**Who needs it and why**
- Factories, car parks and shopping malls need hard floors scrubbed every day and can't find staff for it.
- The product is a battery robot that scrubs hard floors and takes the dirty water up again, on mapped routes.
- Dealers sell and maintain it, so their fitters must reach everything with ordinary tools.

**Goals**
- Scrub a path of at least 440 mm and leave it dry in one pass, bends included.
- Two brush loads: about 20 and 30 kg.
- 5 hours of normal scrubbing on one charge, at 24 V and 450 W.
- Carry 50 litres (50 kg) of clean water.
- Travel at 0.9 m/s or more, and climb 6 % ramps fully loaded.

**Limits**
- Pass an 800 mm doorway when travelling straight.
- At most 1,000 mm long, 1,250 mm high and 170 kg empty.
- Pass over floor fittings 15 mm high when not scrubbing.

**Existing dock, behind the robot**
- Two charge contacts, 100 mm apart, 562 mm above the floor.
- Fill and drain nozzles, 90 mm apart, 466 mm above the floor.
- The robot may overrun by 4 mm.

**Safety and use**
- Wet floors, detergent, people nearby, open stair edges.
- It must meet IEC 63327, with an emergency stop in reach from every side.
- A dead robot can be pushed away by hand.
- Operators change brushes and clean filters without tools.

**Business**
- 1,200 a year.
- Middle of the market: cost matters, but downtime costs the dealer more.

# The design

## What the floor and the ramp ask for

Full, the robot weighs 150 + 50 = 200 kg. A 6 % ramp takes 200 × 9.81 × 0.06 = 118 N, and rolling at 2 % another 39 N. On two 200 mm wheels that is 7.8 N m each.

If each brush takes half of 30 kg, at a friction of 0.3 and a mean bristle radius of 98 mm, it needs 147 × 0.3 × 0.098 = 4.3 N m.

At an assumed 0.4 litres a minute, five hours use 120 litres. No tank that fits holds this, so the robot must clean and reuse its water, or return to the dock.

## Fitting a wide path into a short robot

The castor pivot stands 445 mm ahead of the drive axle. The brushes work between them, and the squeegee follows behind.

| Choice | Taken | Loses, and why |
|---|---|---|
| Brushes | two 244 mm discs, 250 mm apart, turning against each other | one 494 mm disc: longer than the 445 mm from castor to axle; a roller: needs a debris tray and a side drive |
| Drive | two hub motors, 10 N m rated, 25 peak | geared motors beside the wheels: they take the room under the base plate in which the squeegee's arm swings |
| Squeegee | swings 25° each way, enough to stay square in bends down to about 0.65 m radius | fixed: in such a bend its middle travels atan(272/650) = 23° off square |
| Tanks | waste above clean; the waste tank tilts 70° | side by side: the load shifts sideways as water changes tanks |

A 6 mm base plate joins two 3 mm side frames and two 4 mm bay walls. The battery slides out rearward between the bay walls.

## Wheels and their axles

The hub motors reach 95 rpm, or 0.99 m/s. If the two drive wheels carried all 200 kg, each axle would bend under 981 N × 45 mm = 44 N m. At its weakest section, 17 mm across the flats with a 12.5 mm bore, that is about 77 MPa. An aluminium block and a steel cap enclose the flats, so they also take the motor's torque. Spring-applied brakes open by a hand lever and two cables.

## Pressing the brushes down

Two 150 mm links carry the deck as a parallelogram, so the brushes stay level. An actuator of 750 N and 100 mm stroke pushes through a spring of about 4.1 N/mm: 50 mm lower the brushes, up to 30 mm press the spring in, and 20 mm follow the wear. The deck weighs an estimated 17 kg. With 8 N of preload the spring adds 33 N at 6 mm and 131 N at 30 mm, which gives about 20 and 30 kg. Each brush motor gives 6 N m against the 4.3 needed. Magnets hold the brushes, which pull off by hand.

## Getting the water back

A curved body holds two rubber blades that span 684 mm, well past the 494 mm brush path. It rocks 3° each way, so both ends follow the floor. A second actuator lifts it by a wire rope, and the slack rope lets it swing. Two star knobs in open slots hold it, so a snagged squeegee pulls out.

The fan can draw 16 kPa. On the waste tank's roof of about 0.2 m² that is 3.2 kN, so three hollow columns join floor and roof. A float shuts the air off before water reaches the fan. A pump returns water to the clean tank through a filter.

## Seeing, touching, stopping

From 1 m/s, braking at 1.5 m/s² takes 1²/(2 × 1.5) = 0.33 m. The bumper gives only 15 mm, so it can't be the first defence. Lidars, cameras and ultrasonic sensors slow the robot first, and two of the six drop sensors look 500 mm ahead of the castor. Of these only the drop sensors reach the safety controller, so a dearer safety-rated scanner wired to it must replace the low lidar, in a larger recess, as it is bulkier; that recess is to be worked out around the chosen scanner and its view. The model below lacks this scanner, the taller clean tank and the waste tank's lock with its level switch, and all of them hold up its release. The rear drop sensors look only 100 mm behind the axle, so the wheel drive is set to reverse at 0.3 m/s at most, which stops in 30 mm. The bumper's springs give 25 to 51 N together. One stop button stands on top and one at the rear; either drops both contactors.

## Meeting the dock

The contacts and ports sit on a phenolic plate, which insulates the live studs. It gives 5 mm on rubber buffers, then stands on the frame by three stops.

## Pieces and how they are made

At 1,200 a year moulds pay for covers that need cored bosses, which thermoforming can't give. The frame's flat and bent parts need no tools of their own with laser and brake.

| Pieces | Material | Process | What it asks of the shape |
|---|---|---|---|
| Covers | ABS, 3.5 mm; lid, console and small covers 2 to 3 mm | injection moulding | draft, cored bosses |
| Face, eye lenses | polycarbonate | injection moulding | draft |
| Tanks | HDPE, 6 mm | rotational moulding | round edges, blind pockets for inserts |
| Frame, drawer, arms | S235; tank leaves S355 | laser, bend, weld, coat | tenons in slots, open corners |
| Deck, guards, straps | stainless 304 | laser, bend or roll | constant thickness |
| Squeegee body | aluminium A356 | sand casting, milling | machined blade seats |
| Brush hubs, rope pulley | acetal | turning; hubs also milled and broached | mostly round sections |
| Bumper | EPDM on steel | compression moulding; laser, bend | a groove for the plate |
| Blades | natural rubber | die cutting | flat strip, curved on fitting |

Motors, actuators, pumps, fan, battery, sensors, castor and brushes are bought.

## Power, leads and hoses

The pack holds 24 V × 104 Ah = 2.5 kWh. Normal scrubbing takes an estimated 444 W: fan 127, brushes 145, wheels 70, pumps and valves 15, electronics and the rest 87. Nine tenths of the pack then last 5.1 hours, or 5.0 at 450 W.

The battery meets a blind-mate socket, so no lead follows the drawer. Loops remain at the deck and the tank hinge. The leads of the wheel and brush motors, pumps and lamps pass the tray in two grommeted holes under the electronics box. A 38 mm suction hose climbs at the right rear corner to the waste tank.

## Building and servicing it

The welded chassis gets its bumper, squeegee pivot and brush deck first, then wheels, pumps, electronics, head and rear. The clean tank, fan and waste tank drop in from above. The battery and side covers follow, and the brushes and squeegee go on last.

Louvred side doors on ball studs pull off by hand. Behind them the filter and strainer bowls unscrew by hand. The electronics box's two air mats lie behind screwed side panels, so each sits in a frame 64 mm wide, which two magnets hold on a steel grille. With the front shell pulled off, the frame slides forward by its grip and comes out sideways, through a gap of at least 70 mm. Guards 26 mm above the floor catch the robot if it tips with the battery drawn out. A full waste tank could crush a hand as it shuts, so a lock must keep it down until it is empty, which takes a second level switch near its floor: the present one only tells when it is full. Where the lock grips the tank, and how it opens on a dead robot, is to be worked out.

## Check against the brief

| Target | Verdict |
|---|---|
| 440 mm path | to be tested: 494 mm overall, but the discs leave 6 mm between them that the bristles must close by spreading; if a stripe stays, the discs must grow or be staggered |
| Dry in one pass | to be tested, above all in tight bends |
| 20 and 30 kg on the brushes | to be tested: met by calculation, but with an estimated deck mass |
| 5 hours at 450 W | to be tested: 5.0 hours without margin; about 3.3 at full fan and 30 kg; if it falls short, or an aged pack must last 5 hours too, a larger pack is needed |
| 50 litres | missed: the chassis carries 50 kg, but the tank holds about 49 litres brimful and 45 to its full switch; it must become about 45 mm taller (7 litres over 0.16 m², 2 of them spare for where the switch trips), which lifts all above it |
| 0.9 m/s | met: 0.99 |
| 6 % ramp | torque met: 7.8 of 10 N m; wet grip to be tested |
| 800 mm doorway | met: 692 mm with the squeegee centred; fully swung, one end reaches 409 mm from the middle |
| Length, height | met: 868 mm with the squeegee raised and centred, under 950 mm fully swung; 1,100 mm high, about 1,145 with the taller clean tank |
| 170 kg empty | met: 150 kg |
| 15 mm fittings | clearance met: 20 mm under the wheel hubs; to be tested where a castor wheel runs onto one, since from standstill a 15 mm edge takes a push as large as the castor's load, and the drive gives 500 N at most; each drive wheel then needs up to 981 N × 53 mm = 52 N m against 25 peak, so the robot must take a run at it, which is to be tested too, and stronger wheel motors fitted if it sticks |
| Dock positions, 4 mm overrun | positions met; room for the overrun met: 5 mm, but the force that squeezes the four buffers by 4 mm is to be worked out, and they must be softer if it exceeds the drive's 500 N or what the dock bears; reach to be measured: the contacts lie 93 mm ahead of the raised squeegee's rear edge, so the dock must reach over it, and if the existing one doesn't, the dock plate must move back, and then come off before the battery, which it would overhang, can be lifted out |
| Stop in reach | from the rear and sides met: at most 346 mm in from the robot's edge; from the front it is 540 mm, behind the lidar, to be tried with short people, and a third button must go there if they can't reach it |
| Dead robot pushed by hand | met on the level with brushes and squeegee raised, 39 N; to be tested if it dies while scrubbing, as 30 kg on the brushes adds about 90 N and the squeegee more |
| IEC 63327, stair edges | missed without the safety-rated scanner and the waste tank's lock; to be tested with them |
| Brushes and filters without tools | met: the brushes, the water's filter and strainer, and the electronics box's two air mats all come off by hand |
| Fitters' access with ordinary tools | to be tested |
| Wet floors, detergent | to be worked out: the wheel and brush motors and the actuators are IP65, but detergent can crack stressed ABS, polycarbonate and the tanks' HDPE, so their grades must suit the detergents that the buyer names |
| Cost | not costed, which must be done before moulds are ordered |

I accept these weak spots:
- The waste tank holds an estimated 33 litres at its full switch, less than the clean tank, so a long run depends on recycling.
- The hand filler lies under the waste tank, which must be drained before it is tilted.
- The 29 mm bore at the squeegee is the narrowest point for the dirty water before the debris basket. The air narrows further, to 26 x 12 mm, in the float valve. The suction lost there is to be measured, and a wider valve fitted if the floor stays wet.

design.py (build123d, millimetres) builds the pieces and their assembly, and ends with product, the parts list, where each made piece names the folder of its shop programs. Its other words: bodies: what moves as one, the first standing still; joins: how the copies of a body hold; joints: a tree, each at 0 in the pose drawn; stops: copies that meet at the end of a range; loops: pins that close a linkage; couples: gears, screws, belts and cables; rolls: how it runs on the floor; springs: their two ends; cables: drawn only; order: each copy with the way it comes from, and how far; show: about six seconds of the product at work; along: threaded on before the wire is fixed; carries: the load of its use; yearly: how many are made in a year; spec: the ratings, loads, sizes and flows of such a product; drives: what moves each axis; tools: tool points with their payload. Part 1 of 6:

FILE: design.py
"""Autonomous floor scrubber with two disc brushes. The nose points to -y; the origin lies on the floor under the drive axle."""
import math
from functools import cache

from build123d import *

CUT, KEEP = Mode.SUBTRACT, Mode.INTERSECT
SIDES = (-1, 1)

# ---- Body in plan: every level of the skin is this outline, set in by some millimetres
MID_Y, HALF_W, HALF_L = -166, 314, 388
END_R, SIDE_R, CORNER_R = 900, 8000, 150
WALL, DRAFT = 3.5, 1  # moulded covers
FRONT_SEAM, REAR_SEAM, HEAD_SEAM, SEAM_GAP = -396, 64, -335, 2

# ---- Levels of the skin: (height, inset)
LOWER = ((60, 3.5), (560, 28.5))
SHELL = ((340, 5), (620, 13), (900, 37))
HEAD = ((735, 39), (986, 63), (1010, 86))
REAR = ((170, 9), (350, 18), (734, 25), (815, 44.5))
SKIRT_LOW, LOWER_LOW, WAIST, SHELL_LOW, SHOULDER, SHELL_HIGH, SIDE_HIGH, BODY_TOP, LID_TOP = 68, 94, 350, 354, 734, 758, 805, 1005, 1021
ARCH_TOP = 195

# ---- Front view: right halves of outlines, as corners (x, z, radius)
SHELL_TONGUE = ((225, 640, 0), (225, 746, 0), (110, SHELL_HIGH + 2, 46), (84, 866, 46))
SHELL_NOTCH = ((240, 320, 0), (240, 346, 0), (155, SHELL_LOW + 2, 30), (135, 544, 30))
SHELL_RIM = ((155, SHELL_LOW, 30), (330, SHELL_LOW, 0), (330, SHELL_HIGH, 0), (110, SHELL_HIGH, 46), (84, 866, 46))
LOWER_TONGUE = ((240, 290, 0), (240, 342, 0), (152, WAIST + 2, 33), (131.5, 540, 27))
LOWER_RIM = ((330, LOWER_LOW, 0), (330, WAIST, 0), (152, WAIST, 33), (131.5, 540, 27))
RECESS = ((273, 166, 6), (271, 292, 20), (75, 292, 26), (62, 208, 24))
FACE_WINDOW = ((248.5, 750, 0), (221.5, 945, 2))
FACE_SINK, FACE_LAND, PILLAR_BEVEL = (2, 7), 3, 32  # the face lies so deep in its bevelled frame, below and above; the pillars' bevels are turned out by this angle
FACE_TABS = ((913.5, 217.5), (806, 232.5))  # height and reach of the tabs that hold the face
BROW = ((58, 918, 10), (58, 963, 9), (135, 987, 8), (141, 1010, 8), (128, LID_TOP, 12))

# ---- Sensors and lamps in the front
TOP_LIDAR_Y, TOP_LIDAR_D, TOP_LIDAR_Z, HEIGHT = -440, 92, 997, 1100
ANTENNA = (-65, -400)
BROW_Y, BROW_R, BROW_WALL, BROW_CAMERA_Z = -528, 300, 3, 948
BROW_SCREWS, BROW_SEAT_Y, BROW_LEAD_Z = ((-36, 975), (36, 975)), -498, 966
EYE_X, EYE_Z, EYE_LEAN, EYE_PITCH, EYE_BAR = 146, 866, 2.4, 12.6, (8, 72)
EYE_BOARD_Y, EYE_SCREW_PITCH, EYE_BOARD = -460, 104, (30, 116)
FACE_SET, FACE_T = WALL + 0.2, 3
WAIST_Z, WAIST_Y, FUNNEL_Y, FUNNEL_MOUTH = 341, -546, -510, (108, 60)
LOW_LIDAR_Y, LOW_LIDAR_D, RECESS_Y, LAMP_Y, LAMP_LAND_X = -508, 44, -478, -420, 243
LAMP_X, LAMP_Z, SONAR_X, SONAR_Z, SONAR_Y = 257, 229, 166, 237, -441
HATCH_W, HATCH_Z, HATCH_Y, HATCH_PEGS = 92, (129, 165), -543, ((-30, 143), (30, 143))
LOOK_X, LOOK_BEND_Z, LOOK_TAB, LOOK_DOWN, LOOK_TURN, LOOK_HOLE = 130, 351, 44, 38.5, 28, 24  # two drop sensors look through the recess's ceiling at the floor 500 before the castor and 50 outside the tyres

UPRIGHT_Y, SENSOR_PLATE_Y, MAST_LIP_Y, HEAD_LIP_Y, FRAME_X, REAR_FRAME_Y = -455, -492, -485, -450, 268, 169
LOWER_SCREWS = tuple((s * 98.5, 206) for s in SIDES)
UPPER_SCREWS = tuple((s * 74.5, 506) for s in SIDES)
SHELL_STUDS = tuple((s * 204, z) for s in SIDES for z in (450, 700))
HEAD_SCREWS = tuple((s * 165, 966) for s in SIDES)
PANEL_SCREWS = tuple((y, z) for y in (-345, 15) for z in (400, 700))
SKIRT_SCREWS = ((-345, 175), (-345, 315), (15, 315), (-160, 175))
REAR_SCREWS = tuple((s * 160, z) for s in SIDES for z in (455, 620))
CATCH_HOLE, CATCH_T, STUD_COLLAR = 10, 5, 3  # ball studs snap into rubber catches: the front shell and the service doors pull off by hand

# ---- Service doors in both side panels: the filter lies behind the left one, the strainer and its valve behind the right one
SERVICE_W, SERVICE_TOP, SERVICE_NOTCH = 310, 722, (70, 16)
SERVICE_STUDS = tuple((MID_Y + s * 134, z) for s in SIDES for z in (444, 711))
BAY_FAN, BAY_FAN_SIZE, BAY_FAN_PITCH = (MID_Y - 85, 590), 120, 105  # draws air in at the left door's louvres, through the bay, and out at the right door's
LOUVRE, LOUVRE_PITCH, LOUVRE_COUNT = (112, 5), 10, 12

# ---- Rear and top
DOOR_X, DOOR_TOP, DOOR_SEAT_Y = 150, 418, 188
DOOR_SCREWS, DOOR_GRIP = (tuple((s * 96, z) for s in SIDES) for z in (245, 300))
DOCK_Z, DOCK_SIZE, DOCK_Y, PORT_X, PORT_Z, CONTACT_X, CONTACT_Z, REAR_CAMERA_Z = 512, (200, 140), (189, 199), 45, 466, 50, 562, 520  # the charge contacts stay dry, high above the water ports
DOCK_MOUNTS, DOCK_PLATE_R = tuple((s * 85, z) for s in SIDES for z in (460, 550)), 10
DOCK_STOPS, DOCK_GIVE = ((0, 568), (-86, 485), (86, 485)), 5  # the plate gives so far on its buffers, then stands on the frame
STOP_Z, STOP_Y, STOP_X, KEY_X = 665, 216, 26, 78
CONTROLS = tuple((x, STOP_Z) for x in (-KEY_X, -STOP_X, STOP_X, KEY_X))  # brake release, reset, stop button, key
TOP_STOP_Y = -30  # a second stop button stands on the console, in reach from every side
HANDLE_X, HANDLE_Z, HANDLE_Y, HANDLE_D, HANDLE_R = 150, 722, 262, 20, 40
TANK_HINGE, TANK_HINGE_X, TANK_OPEN, TANK_TAIL = (194, 815), 105, 70, 10
STAY_PIN, STAY_FOOT, STAY_OPEN, STAY_STROKE, STAY_TUBE = (-14, 768), (162, 768), 245, 80, (16, 125)  # gas springs: they lift over the whole swing, and their oil brakes the tank as it shuts
STAY_X, STAY_SHIM = 90, 4
TANK_COLUMNS, TANK_COLUMN_D, LID_RIBS = ((-155, -55), (0, -45), (155, -55)), 50, (-110, -37, 37, 110)  # they and the floor's ribs carry the vacuum
FLOOR_RIB_X, FLOOR_RIB_Y, FLOOR_RIB = 80, (-298, 40), (48, 26)  # width and height
TANK_FRONT, TANK_BOTTOM, TANK_PARTING, TANK_WALL, TANK_EDGE, TANK_HOLLOW = -330, 782, 814, 6, 10, 6
LID = ((BODY_TOP, 96), (1010, 97), (1016, 107), (LID_TOP, 126))
LID_FRONT, LID_HINGE_Y, LID_HINGE_X, LID_FLANGE_Z, LID_OPEN, LID_GAP = -324, -62, 110, 1013, 100, 0.5
TANK_MOUTH, TANK_MOUTH_Y = (300, 185), -203
SCREEN, SCREEN_Y, TOP_WALL = (165, 100), 40, 3
CONSOLE_SCREWS = tuple((s * 180, y) for s in SIDES for y in (5, 55))
TANK = ((TANK_BOTTOM - 8, 60), (TANK_PARTING, 46.5), *HEAD[1:])
SUMP_X, SUMP_Y, SUMP_Z, SUMP_W = 35, 92, 764, 60
TANK_REAR = ((152.5, SUMP_Z), (154, TANK_PARTING), (137.5, 900), (135.5, BODY_TOP))  # the flats in its rear that take the hoses
INLET, DRAIN, WASTE_LEVEL, DUMP, DUMP_CLIP = (75, 968), (-140, 860), (0, 942), (SUMP_X, 795), (-88, 962)  # the inlet spills 10 above the full level
INLET_PIPE, INLET_SOCKET, BASKET = (40, 3, 260), (14, 30), (92, 100, 110)  # outside, wall and length; the socket's depths; width, length and height
PICKUP, PICKUP_D, PICKUP_GAP = (-170, -203), 90, 6  # the pumps draw through a screen behind a floor rib; grit stays under it and leaves by the dump hose
GRIP_Y, GRIP_Z, GRIP_D, GRIP_DEPTH = -250, 938, 70, 30
LEAF_SCREWS, LEAF_SCREW_X, INSERT_D, INSERT_DEPTH = (10, 130), 135, 10, 12
INSERT_HOLE, INSERT_WASHER = 9, (5.3, 15, 2)  # holes over the waste tank's inserts take up 1 % of its shrinkage
CLEAN_X, CLEAN_Y, CLEAN_TOP, CLEAN_PARTING, CLEAN_TUNNEL = 256, (-190, 157), 756, 600, (115, 505)
CLEAN_SCREWS = tuple((s * 95, y) for s in SIDES for y in (-70, 60))
CLEAN_OUTLET, FILLER, CLEAN_INLETS, CLEAN_LEVEL = (222, -148), (0, -120), ((-185, -150), (185, -150)), (150, -120)
CLEAN_LOW, OVERFLOW, OVERFLOW_DOWN = (100, 452), (222, -150), (240, -262)

# ---- Chassis
BASE_Z, TRAY_Z, SHELF_Z, FRAME_T, FRAME_TOP, BAY_X, LUG_T = (145, 151), (422, 425), (759, 762), 3, 755, (147, 151), 8
MAST_X, MAST_Y, MAST_T = 160, -343, 2
HEAD_FRAME_SCREWS = tuple((s * 120, z) for s in SIDES for z in (712, 742))
SHELF_SCREWS = ((-315, 735), (-215, 735))
SENSOR_PLATE_SCREWS, SENSOR_DOWELS, SENSOR_PLATE_T, GUSSET_SCREW = ((-60, 400), (60, 400)), ((-80, 400), (80, 400)), 5, (-415, 744)
RIB_Y, TIP_GUARD_Y, TIP_GUARD_LOW, BEAM_Y, BEAM_Z = (20, 26), 116, 26, REAR_FRAME_Y + 6, (700, 745)
CABLE_HOLES, HOSE_HOLES, DOCK_HOLES = ((-110, -425), (110, -425)), ((-210, -210), (232, -215)), ((-176, 133), (176, 133))
SAFETY_HOLES = ((-75, -320), (75, -320))
TRAY_HOLES = (*HOSE_HOLES, *DOCK_HOLES, *SAFETY_HOLES, OVERFLOW_DOWN)
BUFFER = 20  # rubber buffer 20 x 20, M6
BASE_HOLES, MAST_HOLE, TRUNK_Y = ((-112, -10), (112, -10), (-122, 55), (122, 55), (-68, -432), (68, -432)), (-395, 572), -400  # cables
OVERFLOW_HOLE, EXHAUST_HOLE = 32, 48  # in the base, for hoses of 19 x 24 and 38 x 45
BUSH_FLANGE, SIDE_PLAY = 1, 1  # the play takes up bending, welding and the coat
TENON, TENON_PLAY, BAY_TENONS = 24, 0.15, (-110, 100)  # welded plates stand in slots

# ---- Running gear
TRACK, WHEEL_D, TYRE_W, HUB_D = 470, 200, 60, 160
AXLE_D, AXLE_FLATS, AXLE_X, AXLE_BLOCK, AXLE_BOLT_Y = 20, 17, 172, (36, 70), 22
AXLE_DOWELS, AXLE_DOWEL, AXLE_BORE = ((-11, -11), (11, 11)), (4, 12), 12.5
AXLE_PLAY, AXLE_WASHER, AXLE_THREAD = 0.05, 2, 13  # a nut draws the axle's shoulder against the block
CASTER_Y, CASTER_TRAIL, CASTER_D, CASTER_W, CASTER_X = -445, 28, 100, 20, 13
CASTER_HOLES = tuple((x, y) for x in (-40, 40) for y in (-30, 30))  # castor plate 100 x 85, holes 80 x 60
BUMPER_Z, BUMPER_X, BUMPER_PLATE_Z = (67, 90), 280, (77, 81)
BUMPER_OUT, BUMPER_TRAVEL = 10, 15  # it floats between four pads, so that either end gives way alone, and stands out further than it travels
GUIDE_X, GUIDE_SCREWS, GUIDE_Y, PAD, SLEEVE = 134, (-486, -460), -440, (40, 52, 3), (10, 10.5)  # the screws clamp the sleeves, not the pads
SPRING_X, SPRING_Y, SWITCH_Z, SWITCH_GAP, TAB_Y = 96, -495, 122, 2, -421  # at rest the switches see their tabs, so a lost one reads as a hit
DROP_X, DROP_Y, DROP_Z, DROP_LENGTH = 172, -480, 39, 66
REAR_DROP_X, REAR_DROP_Y, REAR_DROP_Z = 272, 100, (240, 244)  # behind and outside the tyres
TAB_T, BRACKET_T = 4, 5
SLEEVE_Z, BUMPER_MID, PAD_Y = BUMPER_PLATE_Z[0] - PAD[2] - 0.1, sum(BUMPER_PLATE_Z) / 2, -470
BRACKET_Z = SLEEVE_Z + SLEEVE[1]

BRUSH_X, BRUSH_Y, BRUSH_D, DECK_LIFT, DECK_Z, DECK_R = 125, -240, 244, 50, (122, 126), 137
GUARD_LOW, GUARD_T, GUARD_ANGLE, CURTAIN_T, CURTAIN_SCREW_Z, CURTAIN_ANGLES = 82, 2, 72, 3, 100, (-60, 0, 60)  # the steel ends at the bristles' roots
CURTAIN_Z, CURTAIN_SLITS, CURTAIN_SLIT = (55, 112), tuple(range(-60, 61, 12)), (3, 25)  # its fingers fold as the bristles wear
LINK, LINK_X, LINK_Y, LINK_Z, LINK_T, LINK_W = 150, 192, -370, (190, 270), 5, 28
LINK_RISE = 40
LINK_TILT = math.degrees(math.asin(LINK_RISE / LINK))
LUG_Y, LUG_Z = LINK_Y + LINK * math.cos(math.radians(LINK_TILT)), tuple(z + LINK_RISE for z in LINK_Z)
MOTOR_HOLES = tuple((x, y) for x in (-42, 42) for y in (-42, 42))
HUB_Z, HUB_HEX, SHAFT_D, SHAFT_END, MAGNET_PCD, NOZZLE_X = (80, 100, 118), 50, 19, 92, 74, 60
HUB_CONE = (19, 8)  # radius at its tip, and height: it finds the brush's socket
BRIDGE_SCREW_Y, DECK_SPRING, DECK_FLOAT, SEAT_T, PLUNGER_LENGTH, CLEVIS = 53, 94, 50, 2, 100, 32
DECK_STROKE, DECK_HEAVY = 100, 30  # the spring is pressed in by 6 for 20 kg on the brushes, by 30 for 30 kg; the rest follows their wear
BRIDGE_TOP = DECK_Z[1] + DECK_FLOAT + 11
PLUNGER_END = BRIDGE_TOP + SEAT_T + DECK_SPRING
ROD_PIN_Z = PLUNGER_END + SEAT_T + CLEVIS
CASE_PIN_Z, PAD_T = ROD_PIN_Z + DECK_STROKE + 100, 5

SQUEEGEE_TILT, SQUEEGEE_SWING, SWING_Y, LIFT_PIN, EAR_X, WEB_Z = 13, 25, -30, (17, 90), 60, (126, 132)
REAR_SEAT, FRONT_SEAT = (640, 272), (900, 228)  # radius and depth of the blades' seats
SQUEEGEE_ROLL, ROLL_Z, ROLL_Y, ROLL_PIN, ROLL_STOP_Z, YOKE_T = 3, 90, 170, 40, 78, 5  # it rocks about a pin along the arm, so that both ends follow the floor
BLADE_X, STRAP_X, SQUEEGEE_X, SQUEEGEE_Z, BLADE_TOP, STRAP_LOW = 344, 317, 325, (26, 53), 52, 16
REAR_BLADE_T, FRONT_BLADE_T, STRAP_T, STRAP_SCREW_Z, STRAP_SCREW_X = 4, 3, 1.5, 40, (-280, -145, -40, 40, 145, 280)
PORT_Y, KNOB, SUPPORT, SUPPORT_Z = 250, (80, 246), (235, 265), 75
ROLLER, ROLLER_D, ROLLER_H, ROLLER_PIN = (301, 186.5), 90, 27, 20
SUPPORT_AXLE_Z, SUPPORT_STEM = 28, (SUPPORT_Z - 4, SUPPORT_Z + 16)  # the wheels let the blades bend by 3, set with two nuts
SUPPORT_SCREWS, EYE_BOLT_Y, PULLEY, PULLEY_R, KEEPER_Z = ((-10, -53), (10, -53)), 135, (125, 163), 15, 186
BOSS_Z, POST_HOLES, STOP_R, NOSE_W, CENTRING = (103, 138), 46, 50, 24, (-88, -150)
LIFTER_Y, LIFTER_STROKE, LIFTER_HOLES = -110, 60, tuple((x, y) for x in (-30, 30) for y in (-18, 18))

# ---- Battery, water and electrics
BATTERY, BATTERY_Y, DRAWER_X, DRAWER_Z, DRAWER_T, PLUG_Z, PLUG_Y = (245, 330, 185), 15, 128, 222, 2, 330, -165
SLIDE_Z, SLIDE_Y, SLIDE_TRAVEL, SLIDE_SCREWS, DRAWER_SCREWS, SLIDE_LEVER = 268, (-170, 180), 188, (-120, 50), (-120, 125), (12, 17)
BATTERY_STOPS = tuple((s * 100, y) for s in SIDES for y in (-120, 130))  # they keep the pack from hopping
FAN_Y, FAN_MOUNTS, FAN_TOP, TANK_REST_X, MUFFLER_X = -264, tuple((x, y) for x in (-75, 75) for y in (-36, 36)), 770.5, 215, 118
MUFFLER_END, EXHAUST = 470, (130, -345)  # a hose leads the exhaust out under the base, ahead of the squeegee
PUMP_Z, PUMP_FEET, VALVE_FEET, BAY_PLACES, FILTER = 345, 48, 30, (-118, -48), (-152, -268)
FILTER_HEAD, FILTER_BOWL, FILTER_PORTS = 44, 205, ((-58, 58), (58, 58))  # heights; its inlet and outlet
STRAINER_AT, STRAINER_TAIL = (53, -45), 37  # the bowl's axis from the tank's outlet
FEED_VALVE = (-112, 310)  # its tails point up and down
DOCK_VALVE = (105, 330)  # one on each side, with room behind it for its hose's bend
PLATE_Y, PLATE_SCREWS = MAST_Y - MAST_T - 6, tuple((s * 143, z) for s in SIDES for z in (445, 575))
COMPUTER, WHEEL_DRIVE, POWER_BOARD, CONTROLLER = (-65, 495, 124, 104), (65, 495, 124, 96), (-52, 635, 150, 100), (77, 635, 100, 100)  # x, z, width, height
SAFETY = (0, 530, 170, 90)  # on the back of the box
FLANGE_UNIT_Y, BRUSH_DRIVE_Z, CONVERTER_Z, UNIT_FEET = -440, 500, 640, 48
CONTACTORS, KEY_FUSE, PRECHARGE = ((-42, -445), (42, -445)), (-55, 697), (35, -405)
BOX_VENTS, BOX_FAN_SIZE, BOX_FAN_PITCH = ((-381, 500), (-381, 665)), 60, 50  # filtered air is blown in low on the left, and leaves high on the right
PLUGS = {"plus": (-10, -30), "minus": (14, -36), "wheels": (55, 36), "right brush": (33, 36), "actuators": (11, 36), "fan": (-11, 36), "pumps": (-33, 36), "left brush": (-55, 36),  # on the power board
         "supply": (-30, 42), "CAN": (-16, 42), "pump supply": (-32, -42), "safety": (-43, -12), "cooling": (-43, 2),  # on the controller board
         **{f"lamp {k + 1}": (10 * k - 2, 42) for k in range(4)}, **{f"output {k + 1}": (8 * k - 22, -42) for k in range(6)},
         **{name: (43, 11.5 * (k - 3)) for k, name in enumerate(("input 1", "input 2", "input 3", "input 4", "input 5", "sonar 1", "sonar 2"))}}
LID_SCREWS, HATCH_SCREWS = (tuple((s * 178, z) for s in SIDES for z in row) for row in ((450, 520), (575, 695)))
BOX_HATCH = (-145, 145, 554, 712)  # boards, fuses and plugs lie behind it


# ======== Features that many pieces share ========

def spot(axis, u, v, at):
    """A point of a sketch across an axis: across "x" it is drawn in (y, z), across "y" in (x, z), across "z" in (x, y)."""
    return Vector(*{"x": (at, u, v), "y": (u, at, v), "z": (u, v, at)}[axis])


def mirrored(half):
    """A whole outline from the corners of its right half."""
    return (*half, *((-c[0], *c[1:]) for c in half[::-1] if c[0]))


def box_corners(u0, u1, v0, v1, r=0):
    return ((u1, v0, r), (u1, v1, r), (u0, v1, r), (u0, v0, r))


def runs(corners, inset=0):
    """The straights (two points) and arcs (five points) of an outline of corners (u, v, radius), set in by inset."""
    points = [Vector(c[0], c[1]) for c in corners]
    turn = math.copysign(1, sum(a.cross(b).Z for a, b in zip(points, points[1:] + points[:1])))
    bends = []
    for k, corner in enumerate(corners):
        a, b = (points[k] - points[k - 1]).normalized(), (points[(k + 1) % len(points)] - points[k]).normalized()
        angle = math.atan2(a.cross(b).Z, a.dot(b))
        tip = points[k] + Vector(-a.Y - b.Y, a.X + b.X) * (turn * inset / (1 + a.dot(b)))
        r = corner[2] if len(corner) > 2 else 0
        if not r:
            bends.append([tip])
            continue
        r = max(r - inset * turn * math.copysign(1, angle), min(r, 2))
        start = tip - a * (r * math.tan(abs(angle) / 2))
        centre = start + Vector(-a.Y, a.X) * math.copysign(r, angle)
        bends.append([centre + (start - centre).rotate(Axis.Z, math.degrees(angle) * i / 4) for i in range(5)])
    found = []
    for k, bend in enumerate(bends):
        found += [bend] if len(bend) > 1 else []
        straight = [bend[-1], bends[(k + 1) % len(bends)][0]]
        found += [straight] if (straight[1] - straight[0]).length > 1e-6 else []
    return found


def outline(axis, at, corners, inset=0):
    place = lambda p: spot(axis, p.X, p.Y, at)
    return Wire([Edge.make_line(*map(place, run)) if len(run) == 2 else Edge.make_three_point_arc(*map(place, run[::2])) for run in runs(corners, inset)])


def prism(axis, span, corners, mode=Mode.ADD, inset=0, draft=0):
    """Extrudes an outline of corners from span[0] to span[1]; with draft it narrows on the way."""
    if draft:
        far = inset + abs(span[1] - span[0]) * math.tan(math.radians(draft))
        add(Solid.make_loft([outline(axis, span[0], corners, inset), outline(axis, span[1], corners, far)], ruled=True), mode=mode)
    else:
        extrude(Face(outline(axis, span[0], corners, inset)), amount=abs(span[1] - span[0]), dir=spot(axis, 0, 0, span[1] - span[0]).normalized(), mode=mode)


def block(x, y, z, mode=Mode.ADD):
    with Locations(tuple(sum(span) / 2 for span in (x, y, z))):
        Box(*(abs(b - a) for a, b in (x, y, z)), mode=mode)


def pins(axis, span, d, points=((0, 0),), mode=Mode.ADD, draft=0):
    """Round pins of diameter d at span[0]; with draft they narrow toward span[1]."""
    length, way = abs(span[1] - span[0]), spot(axis, 0, 0, span[1] - span[0]).normalized()
    with Locations(*(Plane(spot(axis, u, v, span[0]), z_dir=way) for u, v in points)):
        if draft:
            Cone(d / 2, d / 2 - length * math.tan(math.radians(draft)), length, align=(Align.CENTER, Align.CENTER, Align.MIN), mode=mode)
        else:
            Cylinder(d / 2, length, align=(Align.CENTER, Align.CENTER, Align.MIN), mode=mode)


def holes(axis, span, d, points=((0, 0),), draft=0):
    pins(axis, span, d, points, CUT, draft)


def folded(axis, span, path, t, r=None, mode=Mode.ADD):
    """Sheet t thick along a centre line of corners (u, v), bent at the inside radius r, and extruded over span."""
    points, r = [Vector(*p) for p in path], r or t
    ways = [(b - a).normalized() for a, b in zip(points, points[1:])]
    def face(side):
        for point, a, b in zip(points, ways[:1] + ways, ways + ways[-1:]):
            corner, turn = point + Vector(-a.Y - b.Y, a.X + b.X) * (side * t / 2 / (1 + a.dot(b))), a.cross(b).Z
            yield corner.X, corner.Y, 0 if abs(turn) < 1e-9 else r if turn * side > 0 else r + t
    prism(axis, span, (*face(1), *list(face(-1))[::-1]), mode)


def arc_strip(radius, t, half_angle, z, centre=(0, 0), heading=90, mode=Mode.ADD):
    """An upright strip, rolled from radius to radius + t, on both sides of a heading."""
    section = Face(outline("y", 0, box_corners(radius, radius + t, *z))).rotate(Axis.Z, heading - half_angle)
    add(Solid.revolve(section, 2 * half_angle, Axis.Z).moved(Pos(*centre)), mode=mode)


def radial(radius, angles, z, centre=(0, 0), way=1):
    """Places on an upright cylinder, their z axes pointing out of it (way -1: into it)."""
    outs = [Vector(math.cos(math.radians(a)), math.sin(math.radians(a))) for a in angles]
    return [Location(Plane(Vector(*centre, z) + out * radius, z_dir=out * way)) for out in outs]


def on(axis, at, way, points=((0, 0),)):
    """Places on a face across an axis, their z axes pointing that way along it."""
    across = {"x": (0, way, 0), "y": (-way, 0, 0), "z": (1, 0, 0)}[axis]
    return [Location(Plane(spot(axis, u, v, at), x_dir=across, z_dir=spot(axis, 0, 0, way))) for u, v in points]


def hexagon(z, across, mode=Mode.ADD):
    prism("z", z, ring(across / math.cos(math.radians(30)), 6), mode)


def turned(corners, mode=Mode.ADD):
    """Revolves a section of corners (radius, z, fillet) about z."""
    revolve(Face(outline("y", 0, corners)), Axis.Z, mode=mode)


def slot_corners(u, v, length, width, r=None):
    return box_corners(u - length / 2, u + length / 2, v - width / 2, v + width / 2, r or min(length, width) / 2 - 0.5)


def ring(d, count, start=0, centre=(0, 0)):
    return tuple((centre[0] + d / 2 * math.cos(math.radians(start + 360 * k / count)), centre[1] + d / 2 * math.sin(math.radians(start + 360 * k / count))) for k in range(count))


def grid(us, vs):
    return tuple((u, v) for u in us for v in vs)


def pair(u, v=0):
    return ((-u, v), (u, v))


# ======== The skin ========

CORNER_X = HALF_W - CORNER_R
for _ in range(8):  # the corner's arc touches the end's and the side's
    CORNER_Y = HALF_L - END_R + math.sqrt((END_R - CORNER_R) ** 2 - CORNER_X ** 2)
    CORNER_X = HALF_W - SIDE_R + math.sqrt((SIDE_R - CORNER_R) ** 2 - CORNER_Y ** 2)


def plan(z, inset):
    centre = Vector(CORNER_X, CORNER_Y)
    to_end, to_side = (centre - Vector(0, HALF_L - END_R)).normalized(), (centre - Vector(HALF_W - SIDE_R, 0)).normalized()
    a, b, c = (centre + way * (CORNER_R - inset) for way in (to_side, (to_side + to_end).normalized(), to_end))
    half = [(a.X, -a.Y), (HALF_W - inset, 0), (a.X, a.Y), (b.X, b.Y), (c.X, c.Y), (0, HALF_L - inset), (-c.X, c.Y), (-b.X, b.Y)]
    points = [Vector(s * x, MID_Y + s * y, z) for s in (1, -1) for x, y in half]
    return Wire([Edge.make_three_point_arc(points[k], points[k + 1], points[(k + 2) % 16]) for k in range(0, 16, 2)])


def level(levels, z):
    """The skin's inset at a height."""
    if levels is SHELL:
        return sum(d * math.prod((z - other) / (at - other) for other, _ in levels if other != at) for at, d in levels)
    (z0, d0), (z1, d1) = next((p for p in zip(levels, levels[1:]) if z <= p[1][0]), levels[-2:])
    return d0 + (d1 - d0) * (z - z0) / (z1 - z0)


def skin(levels, wall=0):
    """The solid inside a run of levels, less a wall measured square to the surface."""
    if levels is SHELL:
        return Solid.make_loft([plan(z, d + wall) for z, d in levels])
    ways = [Vector(b[0] - a[0], b[1] - a[1]).normalized() for a, b in zip(levels, levels[1:])]
    moved = [(z - wall * (a.Y + b.Y) / (1 + a.dot(b)), d + wall * (a.X + b.X) / (1 + a.dot(b))) for (z, d), a, b in zip(levels, ways[:1] + ways, ways + ways[-1:])]
    return Solid.make_loft([plan(z, d) for z, d in moved], ruled=True)


def front(x, inset):
    """Depth of the skin's front at x."""
    if abs(x) <= CORNER_X * (END_R - inset) / (END_R - CORNER_R):
        return MID_Y - HALF_L + END_R - math.sqrt((END_R - inset) ** 2 - x ** 2)
    return MID_Y - CORNER_Y - math.sqrt((CORNER_R - inset) ** 2 - (abs(x) - CORNER_X) ** 2)


def draped(corners, levels, steps, spread, behind=0):
    """A bevelled pad or pocket whose edge follows the curved front. steps: (inset of the outline, depth under the skin); it runs on backward, spreading for draft."""
    def hoop(inset, depth, flat=None):
        lay = lambda p: Vector(p.X, flat or front(p.X, level(levels, p.Y) + depth) + behind, p.Y)
        fine = lambda run: run if len(run) > 2 else [run[0] + (run[1] - run[0]) * (k / 12) for k in range(13)]
        return Wire([Edge.make_spline([lay(p) for p in fine(run)], parameters=list(range(len(fine(run))))) for run in runs(corners, inset)])
    hoops = [hoop(steps[0][0] + spread, 0, MID_Y - HALF_L - 60), *(hoop(*step) for step in steps), hoop(steps[-1][0] - spread, 0, FRONT_SEAM + 16)]
    return Solid.make_loft(hoops, ruled=True)


def bevelled(corners, levels, width, depth, wall):
    """A pad (width > 0) or pocket whose bevel falls from the skin to its rim, drawn on past both."""
    return draped(mirrored(corners), levels, ((1.3 * width, -0.3 * depth), (-0.4 * width, 1.4 * depth)), math.copysign(2, width), wall * math.hypot(1, depth / width))


def wells(axis, seat, way, points, wall, d=15, depth=70, hole=5.5):
    """Sunk screw seats whose backs lie on the frame at seat: their hollow from outside (wall 0) or their body."""
    floor = seat + way * (0 if wall else WALL)
    pins(axis, (floor, floor + way * depth), d + (5.5 if wall else 0), points, CUT, -1.2)
    if not wall:
        holes(axis, (floor, seat - way), hole, points)


def bosses(axis, end, root, points, d=9, pilot=3.9):
    """Takes screw bosses, cored down to the wall, out of a cover's room: from their end to past the wall."""
    with BuildPart() as tubes:
        pins(axis, (end, root), d, points, draft=-0.6)
        holes(axis, (end, root), pilot, points, 0.55)
    add(tubes.part, mode=CUT)


# ======== Covers: each is its outer body less the room inside it ========

def shelled(body):
    with BuildPart() as cover:
        add(body(0))
        add(body(WALL), mode=CUT)
    return cover.part


def other_hand(shape):
    with BuildPart() as piece:
        add(shape)
        mirror(about=Plane.YZ, mode=Mode.REPLACE)
    return piece.part


SHELL_SEAM = ((FRONT_SEAM, 300), (FRONT_SEAM, SHOULDER - 1), (-464, SHELL_HIGH + 1), (-463, 950), (-200, 950), (-200, 300))


@cache
def front_shell(wall):
    with BuildPart() as edges:
        add(skin(((SHELL_LOW - 8, 26), (380, -4), (SHOULDER - 30, -1), (SHELL_HIGH + 9, 45)), wall))
        add(bevelled(SHELL_TONGUE, SHELL, 24, 15.5, wall))
    with BuildPart() as body:
        add(skin(SHELL, wall))
        add(edges.part, mode=KEEP)
        add(bevelled(SHELL_NOTCH, SHELL, -22, 14, wall), mode=CUT)
        if wall:
            bosses("y", MAST_LIP_Y - CATCH_T + MAST_T - STUD_COLLAR, -540, SHELL_STUDS)
        else:
            prism("y", (-380, -570), (*mirrored(SHELL_RIM), (-135, 544, 30), (135, 544, 30)), KEEP, -1.6, 0.6)
            prism("x", (-400, 400), SHELL_SEAM, CUT)
    return body.part


def make_front_shell():
    return shelled(front_shell)


@cache
def recess(wall):
    """The wide hollow that clears the low lidar's scan, with the nose that the lidar hangs from."""
    with BuildPart() as hollow:
        add(draped(mirrored(RECESS), LOWER, ((-13, -4), (-wall, 9 - wall)), -3, 1.25 * wall))
        with BuildSketch(Plane.XY.offset(120)) as back:
            radius = (LAMP_LAND_X ** 2 + (LAMP_Y - RECESS_Y) ** 2) / (2 * (LAMP_Y - RECESS_Y))
            with Locations((0, RECESS_Y + radius)):
                Circle(radius - wall)
            with Locations((0, LAMP_Y + wall + 100)):
                Rectangle(700, 200)
        extrude(amount=220, mode=CUT)
        for s in SIDES:
            prism("y", (SONAR_Y + wall, SONAR_Y - 30), slot_corners(s * (SONAR_X + 1), SONAR_Z, 50, 28), inset=-wall, draft=-2)
    return hollow.part


@cache
def lower_cover(wall):
    with BuildPart() as edges:
        add(skin(((50, -10), (305, -9), (WAIST + 7, 35.5)), wall))
        add(bevelled(LOWER_TONGUE, LOWER, 14, 10, wall))
    with BuildPart() as lip:  # flares out over the bumper
        add(skin(((84, -1.5), (124, 10)), wall))
        prism("y", (-380, -580), mirrored(((288, 60, 0), (258, 140, 0))), KEEP, wall, 0.6)
    with BuildPart() as body:
        add(skin(LOWER, wall))
        add(edges.part, mode=KEEP)
        add(lip.part)
        prism("y", (WAIST_Y + wall, -520), slot_corners(0, WAIST_Z, 132, 84, 9), inset=wall, draft=-25)  # frame round the waist camera
        add(recess(wall), mode=CUT)
        prism("y", (HATCH_Y + wall, -570), box_corners(-HATCH_W / 2, HATCH_W / 2, HATCH_Z[0], 180, 9), CUT, -0.4 - wall, -2)
        wells("y", UPRIGHT_Y, -1, LOWER_SCREWS, wall, 14.5, 30)
        wells("y", SENSOR_PLATE_Y, -1, UPPER_SCREWS, wall, 15, 50)
        if wall:
            add(lidar_way())
        else:
            prism("y", (FRONT_SEAM, -570), mirrored(LOWER_RIM), KEEP, -1.4, 0.6)
            prism("y", (WAIST_Y + 6, -560), slot_corners(0, WAIST_Z, *FUNNEL_MOUTH, 2), CUT, -0.2, -1)
            holes("y", (LAMP_Y - 1, LAMP_Y + 5), 20.2, pair(LAMP_X, LAMP_Z))
            holes("y", (HATCH_Y - 1, HATCH_Y + 5), 4, HATCH_PEGS)
            for s in SIDES:
                prism("y", (SONAR_Y - 1, SONAR_Y + 5), slot_corners(s * SONAR_X, SONAR_Z, 43, 21), CUT)
    return body.part


def lidar_way():
    """Window and slot by which the lower cover passes over the low lidar."""
    with BuildPart() as way:
        prism("y", (-460, RECESS_Y - 0.5), box_corners(-31, 31, 169, 222, 2), draft=1)
        prism("z", (206.5, 216), ((-25, -470), (-23.5, LOW_LIDAR_Y - 24, 22), (23.5, LOW_LIDAR_Y - 24, 22), (25, -470)))
    return way.part


LOOK_BENDS = [Pos(s * LOOK_X, SENSOR_PLATE_Y + SENSOR_PLATE_T / 2, LOOK_BEND_Z) * Rot(0, -s * LOOK_TURN, 0) for s in SIDES]
LOOKS = [bend * Rot(LOOK_DOWN, 0, 0) * Pos(0, 0, -LOOK_TAB) * Rot(-90, 0, 0) for bend in LOOK_BENDS]  # their z axes point back along the beams
CEILING_Z = RECESS[1][1]
LOOK_HOLES = [(round(at.X), round(at.Y)) for look in map(Plane, LOOKS) for at in [look.origin - look.z_dir * ((look.origin.Z - CEILING_Z - WALL / 2) / look.z_dir.Z)]]


def make_lower_cover():
    with BuildPart() as cover:
        add(shelled(lower_cover))
        holes("z", (CEILING_Z - 5, CEILING_Z + 10), LOOK_HOLE, LOOK_HOLES)
    return cover.part


def head_top(wall):
    """The head's roof rises toward the rear, for draft."""
    return ((-600, 700), (-300, 700), (-300, BODY_TOP + 0.4 - wall), (-600, BODY_TOP - 2.8 - wall))


def lidar_bore():
    with BuildPart() as bore:
        pins("z", (TOP_LIDAR_Z - 1, HEIGHT), TOP_LIDAR_D + 1, [(0, TOP_LIDAR_Y)], draft=-0.6)
        pins("z", (TOP_LIDAR_Z - 1, HEIGHT), 12.2, [ANTENNA], draft=-0.6)
    return bore.part


def window_edge(z):
    (x0, z0, _), (x1, z1, _) = FACE_WINDOW
    return x0 + (x1 - x0) * (z - z0) / (z1 - z0)


FACE = tuple((z, level(HEAD, z) + sink) for z, sink in zip((HEAD[0][0], FACE_WINDOW[1][1] + FACE_LAND), FACE_SINK))


def face_frame(wall):
    """The hollow in which the face lies, bevelled along the pillars and under the roof's edge."""
    way = Vector(1, 0).rotate(Axis.Z, PILLAR_BEVEL)
    def section(z):
        x = window_edge(z) + FACE_LAND
        inner, outer = (Vector(x, front(x, level(FACE, z))) + way * run for run in (-20, 45))
        return outline("z", z, mirrored(((inner.X, inner.Y), (outer.X, outer.Y), (outer.X, -600))), -wall)
    with BuildPart() as hollow:
        add(Solid.make_loft([section(SHELL_HIGH - 10), section(HEAD[1][0] + 4)], ruled=True))
        add(skin((*FACE, (HEAD[1][0] + 9, HEAD[1][1] - 3)), wall), mode=CUT)
    return hollow.part


@cache
def head_cover(wall):
    with BuildPart() as body:
        add(skin(HEAD, wall))
        add(face_frame(wall), mode=CUT)
        prism("x", (-400, 400), head_top(wall), KEEP)
        pins("y", (BROW_SEAT_Y + wall, -480), 17 - 1.6 * wall, BROW_SCREWS, draft=-6)
        if wall:
            bosses("y", HEAD_LIP_Y, -485, HEAD_SCREWS)
        else:
            prism("y", (HEAD_SEAM, -560), box_corners(-330, 330, SHELL_HIGH + 3.5, 1100), KEEP, 0, 0.6)
            tabs = [c for z, x in FACE_TABS[::-1] for c in ((window_edge(z - 12), z - 12), (x, z - 11, 2), (x, z + 11, 2), (window_edge(z + 13), z + 13))]
            prism("y", (-400, -560), mirrored((FACE_WINDOW[0], *tabs, FACE_WINDOW[1])), CUT, 0.8, -0.6)
            holes("y", (BROW_SEAT_Y - 1, BROW_SEAT_Y + 5), 5.3, BROW_SCREWS)
            holes("y", (-470, -510), 16, [(0, BROW_LEAD_Z)], -1)  # passes the camera's plug
            add(lidar_bore(), mode=CUT)
    return body.part


def make_head_cover():
    return shelled(head_cover)


def eye_plane(s):
    """Touches the back of the face at the middle of an eye."""
    depth = lambda x, z: Vector(x, front(x, level(FACE, z) + FACE_SET + FACE_T), z)
    x = s * EYE_X
    up = depth(x - s * math.tan(math.radians(EYE_LEAN)), EYE_Z + 1) - depth(x, EYE_Z)
    out = (depth(x + 1, EYE_Z) - depth(x - 1, EYE_Z)).cross(up).normalized()
    return Plane(depth(x, EYE_Z) - out * 0.2, x_dir=up.cross(out), z_dir=out)


def eye_screws(s):
    return [(s * EYE_X, EYE_Z + k * EYE_SCREW_PITCH / 2) for k in SIDES]


@cache
def face_panel(wall):
    with BuildPart() as body:
        add(skin((FACE[0], (975, level(FACE, 975))), FACE_SET + (FACE_T if wall else 0)))
        if wall:
            bosses("y", EYE_BOARD_Y, -510, eye_screws(-1) + eye_screws(1), 6, 2.4)
        else:
            prism("y", (-380, -530), mirrored(((257, 748, 4), (229, 954, 4))), KEEP, -0.8, 0.6)
            for s in SIDES:
                for k in SIDES:
                    middle = eye_plane(s).from_local_coords((k * EYE_PITCH / 2, 0, FACE_T / 2))
                    with BuildSketch(Plane(middle + Vector(0, 10, 0), x_dir=(1, 0, 0), z_dir=(0, -1, 0))):
                        SlotOverall(EYE_BAR[1] + 1, EYE_BAR[0] + 0.8, rotation=90 + s * EYE_LEAN)
                    extrude(amount=20, taper=-0.6, mode=CUT)
    return body.part


def make_face_panel():
    return shelled(face_panel)


@cache
def brow(wall):
    wall = BROW_WALL if wall else 0
    with BuildPart() as roof:  # slopes down to the front, with a collar round the lidar
        prism("x", (-200, 200), ((BROW_Y - 10, 996), (BROW_Y - 10, 946), (BROW_Y + 22, 906), (-300, 906), (-300, 1040), (BROW_Y + 100, 1040)), inset=wall)
        pins("z", (990 - 1.2 * wall, 1030 - 1.2 * wall), 190, [(0, TOP_LIDAR_Y)], draft=56)
    with BuildPart() as body:
        prism("y", (HEAD_SEAM + 2 * wall, -540), mirrored(BROW), inset=wall - 1, draft=0.6)
        with BuildSketch(Plane.XY.offset(900)):
            with Locations((0, BROW_Y + BROW_R)):
                Circle(BROW_R - wall)
        extrude(amount=140, mode=KEEP)
        add(roof.part, mode=KEEP)
        if wall:
            bosses("y", BROW_SEAT_Y - 2, -535, BROW_SCREWS)
        else:
            add(head_clear(), mode=CUT)
            prism("y", (-515, -540), slot_corners(0, BROW_CAMERA_Z, 86, 15), CUT, draft=-3)
            add(lidar_bore(), mode=CUT)
    return body.part


@cache
def head_clear():
    """The head's outside with a hair of room, for what lies on it."""
    with BuildPart() as head:
        add(skin(HEAD, -0.4))
        prism("x", (-400, 400), head_top(-0.4), KEEP)
    return head.part


def make_brow():
    return shelled(brow)


SIDE_EDGES = ((SHELL_LOW - 8, 26), (380, -4), (SHOULDER - 80, -2), (SIDE_HIGH + 10, 44.5))
SIDE_RIM = ((FRONT_SEAM + SEAM_GAP, SHELL_LOW), (REAR_SEAM - SEAM_GAP, SHELL_LOW), (REAR_SEAM - SEAM_GAP, SIDE_HIGH), (-385, SIDE_HIGH, 60), (-428, 787, 60), (-464, SHELL_HIGH + 3.5, 0), (FRONT_SEAM + SEAM_GAP, SHOULDER + 0.5))
TRIM_RIM = ((FRONT_SEAM + SEAM_GAP, SHOULDER + 1), (FRONT_SEAM + SEAM_GAP, SHOULDER + 7), (-446, SHELL_HIGH + 5), (-424, 780, 52), (-383, SIDE_HIGH - 8, 52), (REAR_SEAM - SEAM_GAP, SIDE_HIGH - 8), *SIDE_RIM[2:6])


@cache
def side_panel(wall):
    with BuildPart() as body:
        add(skin(SHELL, wall))
        add(skin(SIDE_EDGES, wall), mode=KEEP)
        wells("x", FRAME_X, 1, PANEL_SCREWS, wall)
        if not wall:
            prism("x", (230, 330), SIDE_RIM, KEEP, -0.3, 0.6)
            prism("x", (285, 330), box_corners(MID_Y - SERVICE_W / 2, MID_Y + SERVICE_W / 2, 300, SERVICE_TOP, 14), CUT, -1, -0.6)
    return body.part


@cache
def make_right_side_panel():
    return shelled(side_panel)


def make_left_side_panel():
    return other_hand(make_right_side_panel())


@cache
def service_door(wall):
    (width, high), x = SERVICE_NOTCH, (285, 330)
    with BuildPart() as body:
        add(skin(SHELL, wall))
        add(skin(SIDE_EDGES, wall), mode=KEEP)
        if wall:
            bosses("x", FRAME_X - FRAME_T + CATCH_T + STUD_COLLAR, 320, SERVICE_STUDS)
        else:
            y0, y1 = MID_Y - SERVICE_W / 2, MID_Y + SERVICE_W / 2
            prism("x", (FRAME_X, 330), ((y1, SHELL_LOW), (y1, SERVICE_TOP, 14), (y0, SERVICE_TOP, 14), (y0, SHELL_LOW)), KEEP, -0.3, 0.6)
            prism("x", x, box_corners(MID_Y - width / 2, MID_Y + width / 2, 320, SHELL_LOW + high, 10), CUT, 0, -1)  # finger notch
            with BuildSketch(Plane.YZ.offset(x[0])):
                with Locations(BAY_FAN, (2 * MID_Y - BAY_FAN[0], BAY_FAN[1])):
                    with GridLocations(0, LOUVRE_PITCH, 1, LOUVRE_COUNT):
                        SlotOverall(LOUVRE[0], LOUVRE[1] - 0.5)
            extrude(amount=x[1] - x[0], taper=-1, mode=CUT)
    return body.part


@cache
def make_service_door():
    return shelled(service_door)


@cache
def trim(wall):
    with BuildPart() as body:
        add(skin(SIDE_EDGES[2:], -0.1 if wall else -2.1))
        if not wall:
            prism("x", (230, 310), TRIM_RIM, KEEP, -0.3, 0.6)
    return body.part


@cache
def make_right_trim():
    return shelled(trim)


def make_left_trim():
    return other_hand(make_right_trim())


SKIRT_RIM = ((FRONT_SEAM + SEAM_GAP, SKIRT_LOW), (-140, SKIRT_LOW, 20), (-85, ARCH_TOP, 60), (REAR_SEAM - SEAM_GAP, ARCH_TOP), (REAR_SEAM - SEAM_GAP, WAIST), (FRONT_SEAM + SEAM_GAP, WAIST))


@cache
def skirt(wall):
    with BuildPart() as body:
        add(skin(LOWER, wall))
        wells("x", FRAME_X, 1, SKIRT_SCREWS, wall)
        if not wall:
            prism("x", (260, 330), SKIRT_RIM, KEEP, -0.3, 0.6)
    return body.part


@cache
def make_right_skirt():
    return shelled(skirt)


def make_left_skirt():
    return other_hand(make_right_skirt())

@cache
def rear_cover(wall):
    with BuildPart() as body:
        add(skin(REAR, wall))
        prism("y", (STOP_Y - wall, 180), slot_corners(0, STOP_Z, 2 * KEY_X + 60, 64, 24), inset=wall, draft=-20)  # pod of the controls
        wells("y", REAR_FRAME_Y, 1, REAR_SCREWS, wall)
        if not wall:
            prism("y", (REAR_SEAM, 240), mirrored(((330, ARCH_TOP), (330, SIDE_HIGH))), KEEP, -0.3, 0.6)
            prism("y", (170, 240), box_corners(-DOOR_X, DOOR_X, 150, DOOR_TOP, 12), CUT, -1.5, -1)
            prism("y", (185, 240), slot_corners(0, DOCK_Z, *DOCK_SIZE, DOCK_PLATE_R), CUT, -2, -1)
            for s in SIDES:
                prism("y", (150, 240), box_corners(s * (TANK_HINGE_X + 9) - 21, s * (TANK_HINGE_X + 9) + 21, 750, 830, 5), CUT, 0, -1)
            prism("y", (150, 240), box_corners(DUMP[0] - 85, DUMP[0] + 27, 768, 830, 8), CUT, 0, -1)  # dump hose
            holes("y", (170, 240), HANDLE_D + 3, pair(HANDLE_X, HANDLE_Z), -1)
            holes("y", (STOP_Y - 5, STOP_Y + 1), 22.3, CONTROLS)
    return body.part


def make_rear_cover():
    return shelled(rear_cover)


@cache
def battery_door(wall):
    with BuildPart() as body:
        add(skin(REAR, wall))
        wells("y", DOOR_SEAT_Y, 1, DOOR_SCREWS + DOOR_GRIP, wall)
        if not wall:
            prism("y", (DOOR_SEAT_Y - 3, 230), box_corners(-DOOR_X, DOOR_X, ARCH_TOP + 1, DOOR_TOP, 12), KEEP, 0, 0.6)
            for s in SIDES:  # the slides' release levers
                prism("y", (DOOR_SEAT_Y, 230), slot_corners(s * (BAY_X[0] - sum(SLIDE_LEVER) / 2), SLIDE_Z, 11, 26, 3), CUT, 0, -1)
    return body.part


def make_battery_door():
    return shelled(battery_door)


@cache
def camera_funnel(wall):
    wall = 2 if wall else 0
    mouth, throat, seat = slot_corners(0, WAIST_Z, *FUNNEL_MOUTH, 2), slot_corners(0, WAIST_Z, 42, 30, 4), WAIST_Y + WALL
    with BuildPart() as body:
        if wall:
            add(Solid.make_loft([outline("y", seat - 1, mouth, 0.5), outline("y", FUNNEL_Y - 2, throat), outline("y", FUNNEL_Y + 1, throat, 0.2)], ruled=True))
        else:
            prism("y", (seat, seat + 2), mouth, inset=-6, draft=1)
            add(Solid.make_loft([outline("y", seat + 1, mouth, -1.5), outline("y", FUNNEL_Y - 0.5, throat, -1.8)], ruled=True))
    return body.part


def make_camera_funnel():
    return shelled(camera_funnel)


@cache
def lidar_panel(wall):
    with BuildPart() as body:
        if wall:
            block((-60, 60), (HATCH_Y, HATCH_Y + 20), (110, 180))
            pins("y", (HATCH_Y - 1, HATCH_Y + 3.4), 3.7, HATCH_PEGS, CUT)
        else:
            prism("y", (HATCH_Y + 5, HATCH_Y - 3), ((HATCH_W / 2, HATCH_Z[0], 9), (HATCH_W / 2, HATCH_Z[1], 1), (-HATCH_W / 2, HATCH_Z[1], 1), (-HATCH_W / 2, HATCH_Z[0], 9)), draft=1)
    return body.part


def make_lidar_panel():
    return shelled(lidar_panel)


@cache
def eye_lens():
    """Two light bars on a flange that is welded to the back of the face."""
    with BuildPart() as lens:
        prism("z", (-2, 0), slot_corners(0, 0, 30, 84, 5), draft=1)
        with BuildSketch():
            with Locations(*pair(EYE_PITCH / 2)):
                SlotOverall(EYE_BAR[1], EYE_BAR[0] - 0.6, rotation=90)
        extrude(amount=FACE_T + 0.2, taper=2)
    return lens.part


@cache
def eye_lens_room():
    with BuildPart() as room:
        with BuildSketch(Plane.XY.offset(-3)):
            with Locations(*pair(EYE_PITCH / 2)):
                SlotOverall(EYE_BAR[1] - 4, EYE_BAR[0] - 4.4, rotation=90)
        extrude(amount=FACE_T + 1.2, taper=2)
    return room.part


@cache
def make_eye_lens():
    with BuildPart() as lens:
        add(eye_lens())
        add(eye_lens_room(), mode=CUT)
    return lens.part


LID_HINGE_SCREWS = grid([s * LID_HINGE_X + k * 15 for s in SIDES for k in SIDES], (14,))


def top_cover(wall, y0, y1, way):
    """The raised top between y0 and y1, stepped down on the side of the lid's hinges."""
    add(skin(((BODY_TOP + LID_GAP * (way < 0) - wall, LID[0][1]), *LID[1:]), wall))
    prism("z", (BODY_TOP - 10, LID_TOP - wall), box_corners(-300, 300, y0, y1), KEEP, wall, 2)
    step = LID_HINGE_Y + way * 26
    prism("x", (-300, 300), ((LID_HINGE_Y - way * 20, LID_FLANGE_Z), (step, LID_FLANGE_Z), (step + way * 6, LID_TOP + 9), (LID_HINGE_Y - way * 20, LID_TOP + 9)), CUT, -wall)
    if wall:
        bosses("z", BODY_TOP + 0.6, LID_FLANGE_Z - 1, [(x, LID_HINGE_Y + way * y) for x, y in LID_HINGE_SCREWS], 7, 2.85)
    else:
        holes("z", (LID_FLANGE_Z + 1, LID_FLANGE_Z - 4), 2.8, [(x, LID_HINGE_Y + way * y) for x, y in LID_HINGE_SCREWS])


@cache
def tank_lid(wall):
    wall = TOP_WALL if wall else 0
    with BuildPart() as body:
        top_cover(wall, LID_FRONT, LID_HINGE_Y - 4, -1)
        for s in SIDES:  # finger hollows
            prism("z", (1009 - wall, LID_TOP + 1), slot_corners(s * 146, LID_FRONT - 8, 30, 26, 4), CUT, -wall, -3)
        if wall:
            with BuildPart() as rib:  # presses the gasket
                prism("z", (LID_TOP - 1, BODY_TOP + 3), slot_corners(0, TANK_MOUTH_Y, *TANK_MOUTH, 40), inset=-10.4, draft=1)
                prism("z", (BODY_TOP + 2.5, LID_TOP), slot_corners(0, TANK_MOUTH_Y, *TANK_MOUTH, 40), CUT, -8, 1)
            add(rib.part, mode=CUT)
        with BuildPart() as ribs:  # reach down into the tank's mouth, below the lid's rim
            for x in LID_RIBS:
                prism("z", (LID_TOP - 1, BODY_TOP - 10), box_corners(x - 1.1, x + 1.1, TANK_MOUTH_Y - 102, TANK_MOUTH_Y + 102), draft=0.6)
            prism("x", (-200, 200), [(TANK_MOUTH_Y + y, z) for y, z in mirrored(((60, BODY_TOP - 9), (88, BODY_TOP + 5.5), (110, BODY_TOP + 5.5), (110, LID_TOP)))], KEEP)
        add(ribs.part, mode=CUT if wall else Mode.ADD)
    return body.part


def make_tank_lid():
    return shelled(tank_lid)


@cache
def console(wall):
    wall = TOP_WALL if wall else 0
    with BuildPart() as body:
        top_cover(wall, LID_HINGE_Y + 4, 300, 1)
        wells("z", BODY_TOP, 1, CONSOLE_SCREWS, wall, 20, 20, INSERT_HOLE)
        prism("z", (LID_FLANGE_Z - wall, LID_TOP + 1), box_corners(-18, 18, LID_HINGE_Y - 10, TOP_STOP_Y + 15, 17), CUT, -wall, -3)  # seat of the stop button
        for s in SIDES:  # grips
            prism("z", (BODY_TOP + 4 - wall, LID_TOP + 1), slot_corners(s * 138, SCREEN_Y, 30, 96, 12), CUT, -wall, -8)
        if wall:
            bosses("z", BODY_TOP + 0.2, LID_FLANGE_Z - 1, pair(42, LID_HINGE_Y + 17), 7, 2.85)  # a blow on the stop button goes through these into the tank
        else:
            holes("z", (BODY_TOP, LID_TOP), 22.3, [(0, TOP_STOP_Y)])
            prism("z", (LID_TOP - 5, LID_TOP + 1), slot_corners(0, SCREEN_Y, SCREEN[0] - 16, SCREEN[1] - 14, 3), CUT, 0, -5)
            prism("z", (BODY_TOP - 1, LID_TOP + 1), box_corners(-9, 4, 113, 140, 3), CUT, 0, -3)  # the leads of screen and stop button are laid into this notch
    return body.part


def make_console():
    return shelled(console)


@cache
def bumper_rubber(wall):
    low, high = BUMPER_Z
    with BuildPart() as body:
        if wall:
            add(skin(((low - 10, 14), (high + 10, 14))))
            add(skin(tuple((z, 6) for z in BUMPER_PLATE_Z)))
        else:
            add(skin(((low, -2), (low + 2, -5), (low + 6, -6), (high - 6, -6), (high - 2, -5), (high, -2))))
            block((-BUMPER_X, BUMPER_X), (-600, -450), (0, 200), KEEP)
    return body.part


def make_bumper_rubber():
    return shelled(bumper_rubber)



def creases(shape, hollow, angle=12):
    """The edges at which a body's faces meet at an angle: its hollow ones, or its raised ones."""
    faces = {}
    for face in shape.faces():
        for edge in face.edges():
            faces.setdefault(edge, []).append(face)
    normals = {edge: [face.normal_at(edge @ 0.5) for face in both] for edge, both in faces.items() if len(both) == 2}
    return [edge for edge, (a, b) in normals.items() if a.get_angle(b) > angle and shape.is_inside(edge @ 0.5 + (a - b).normalized() * 0.5) == hollow]
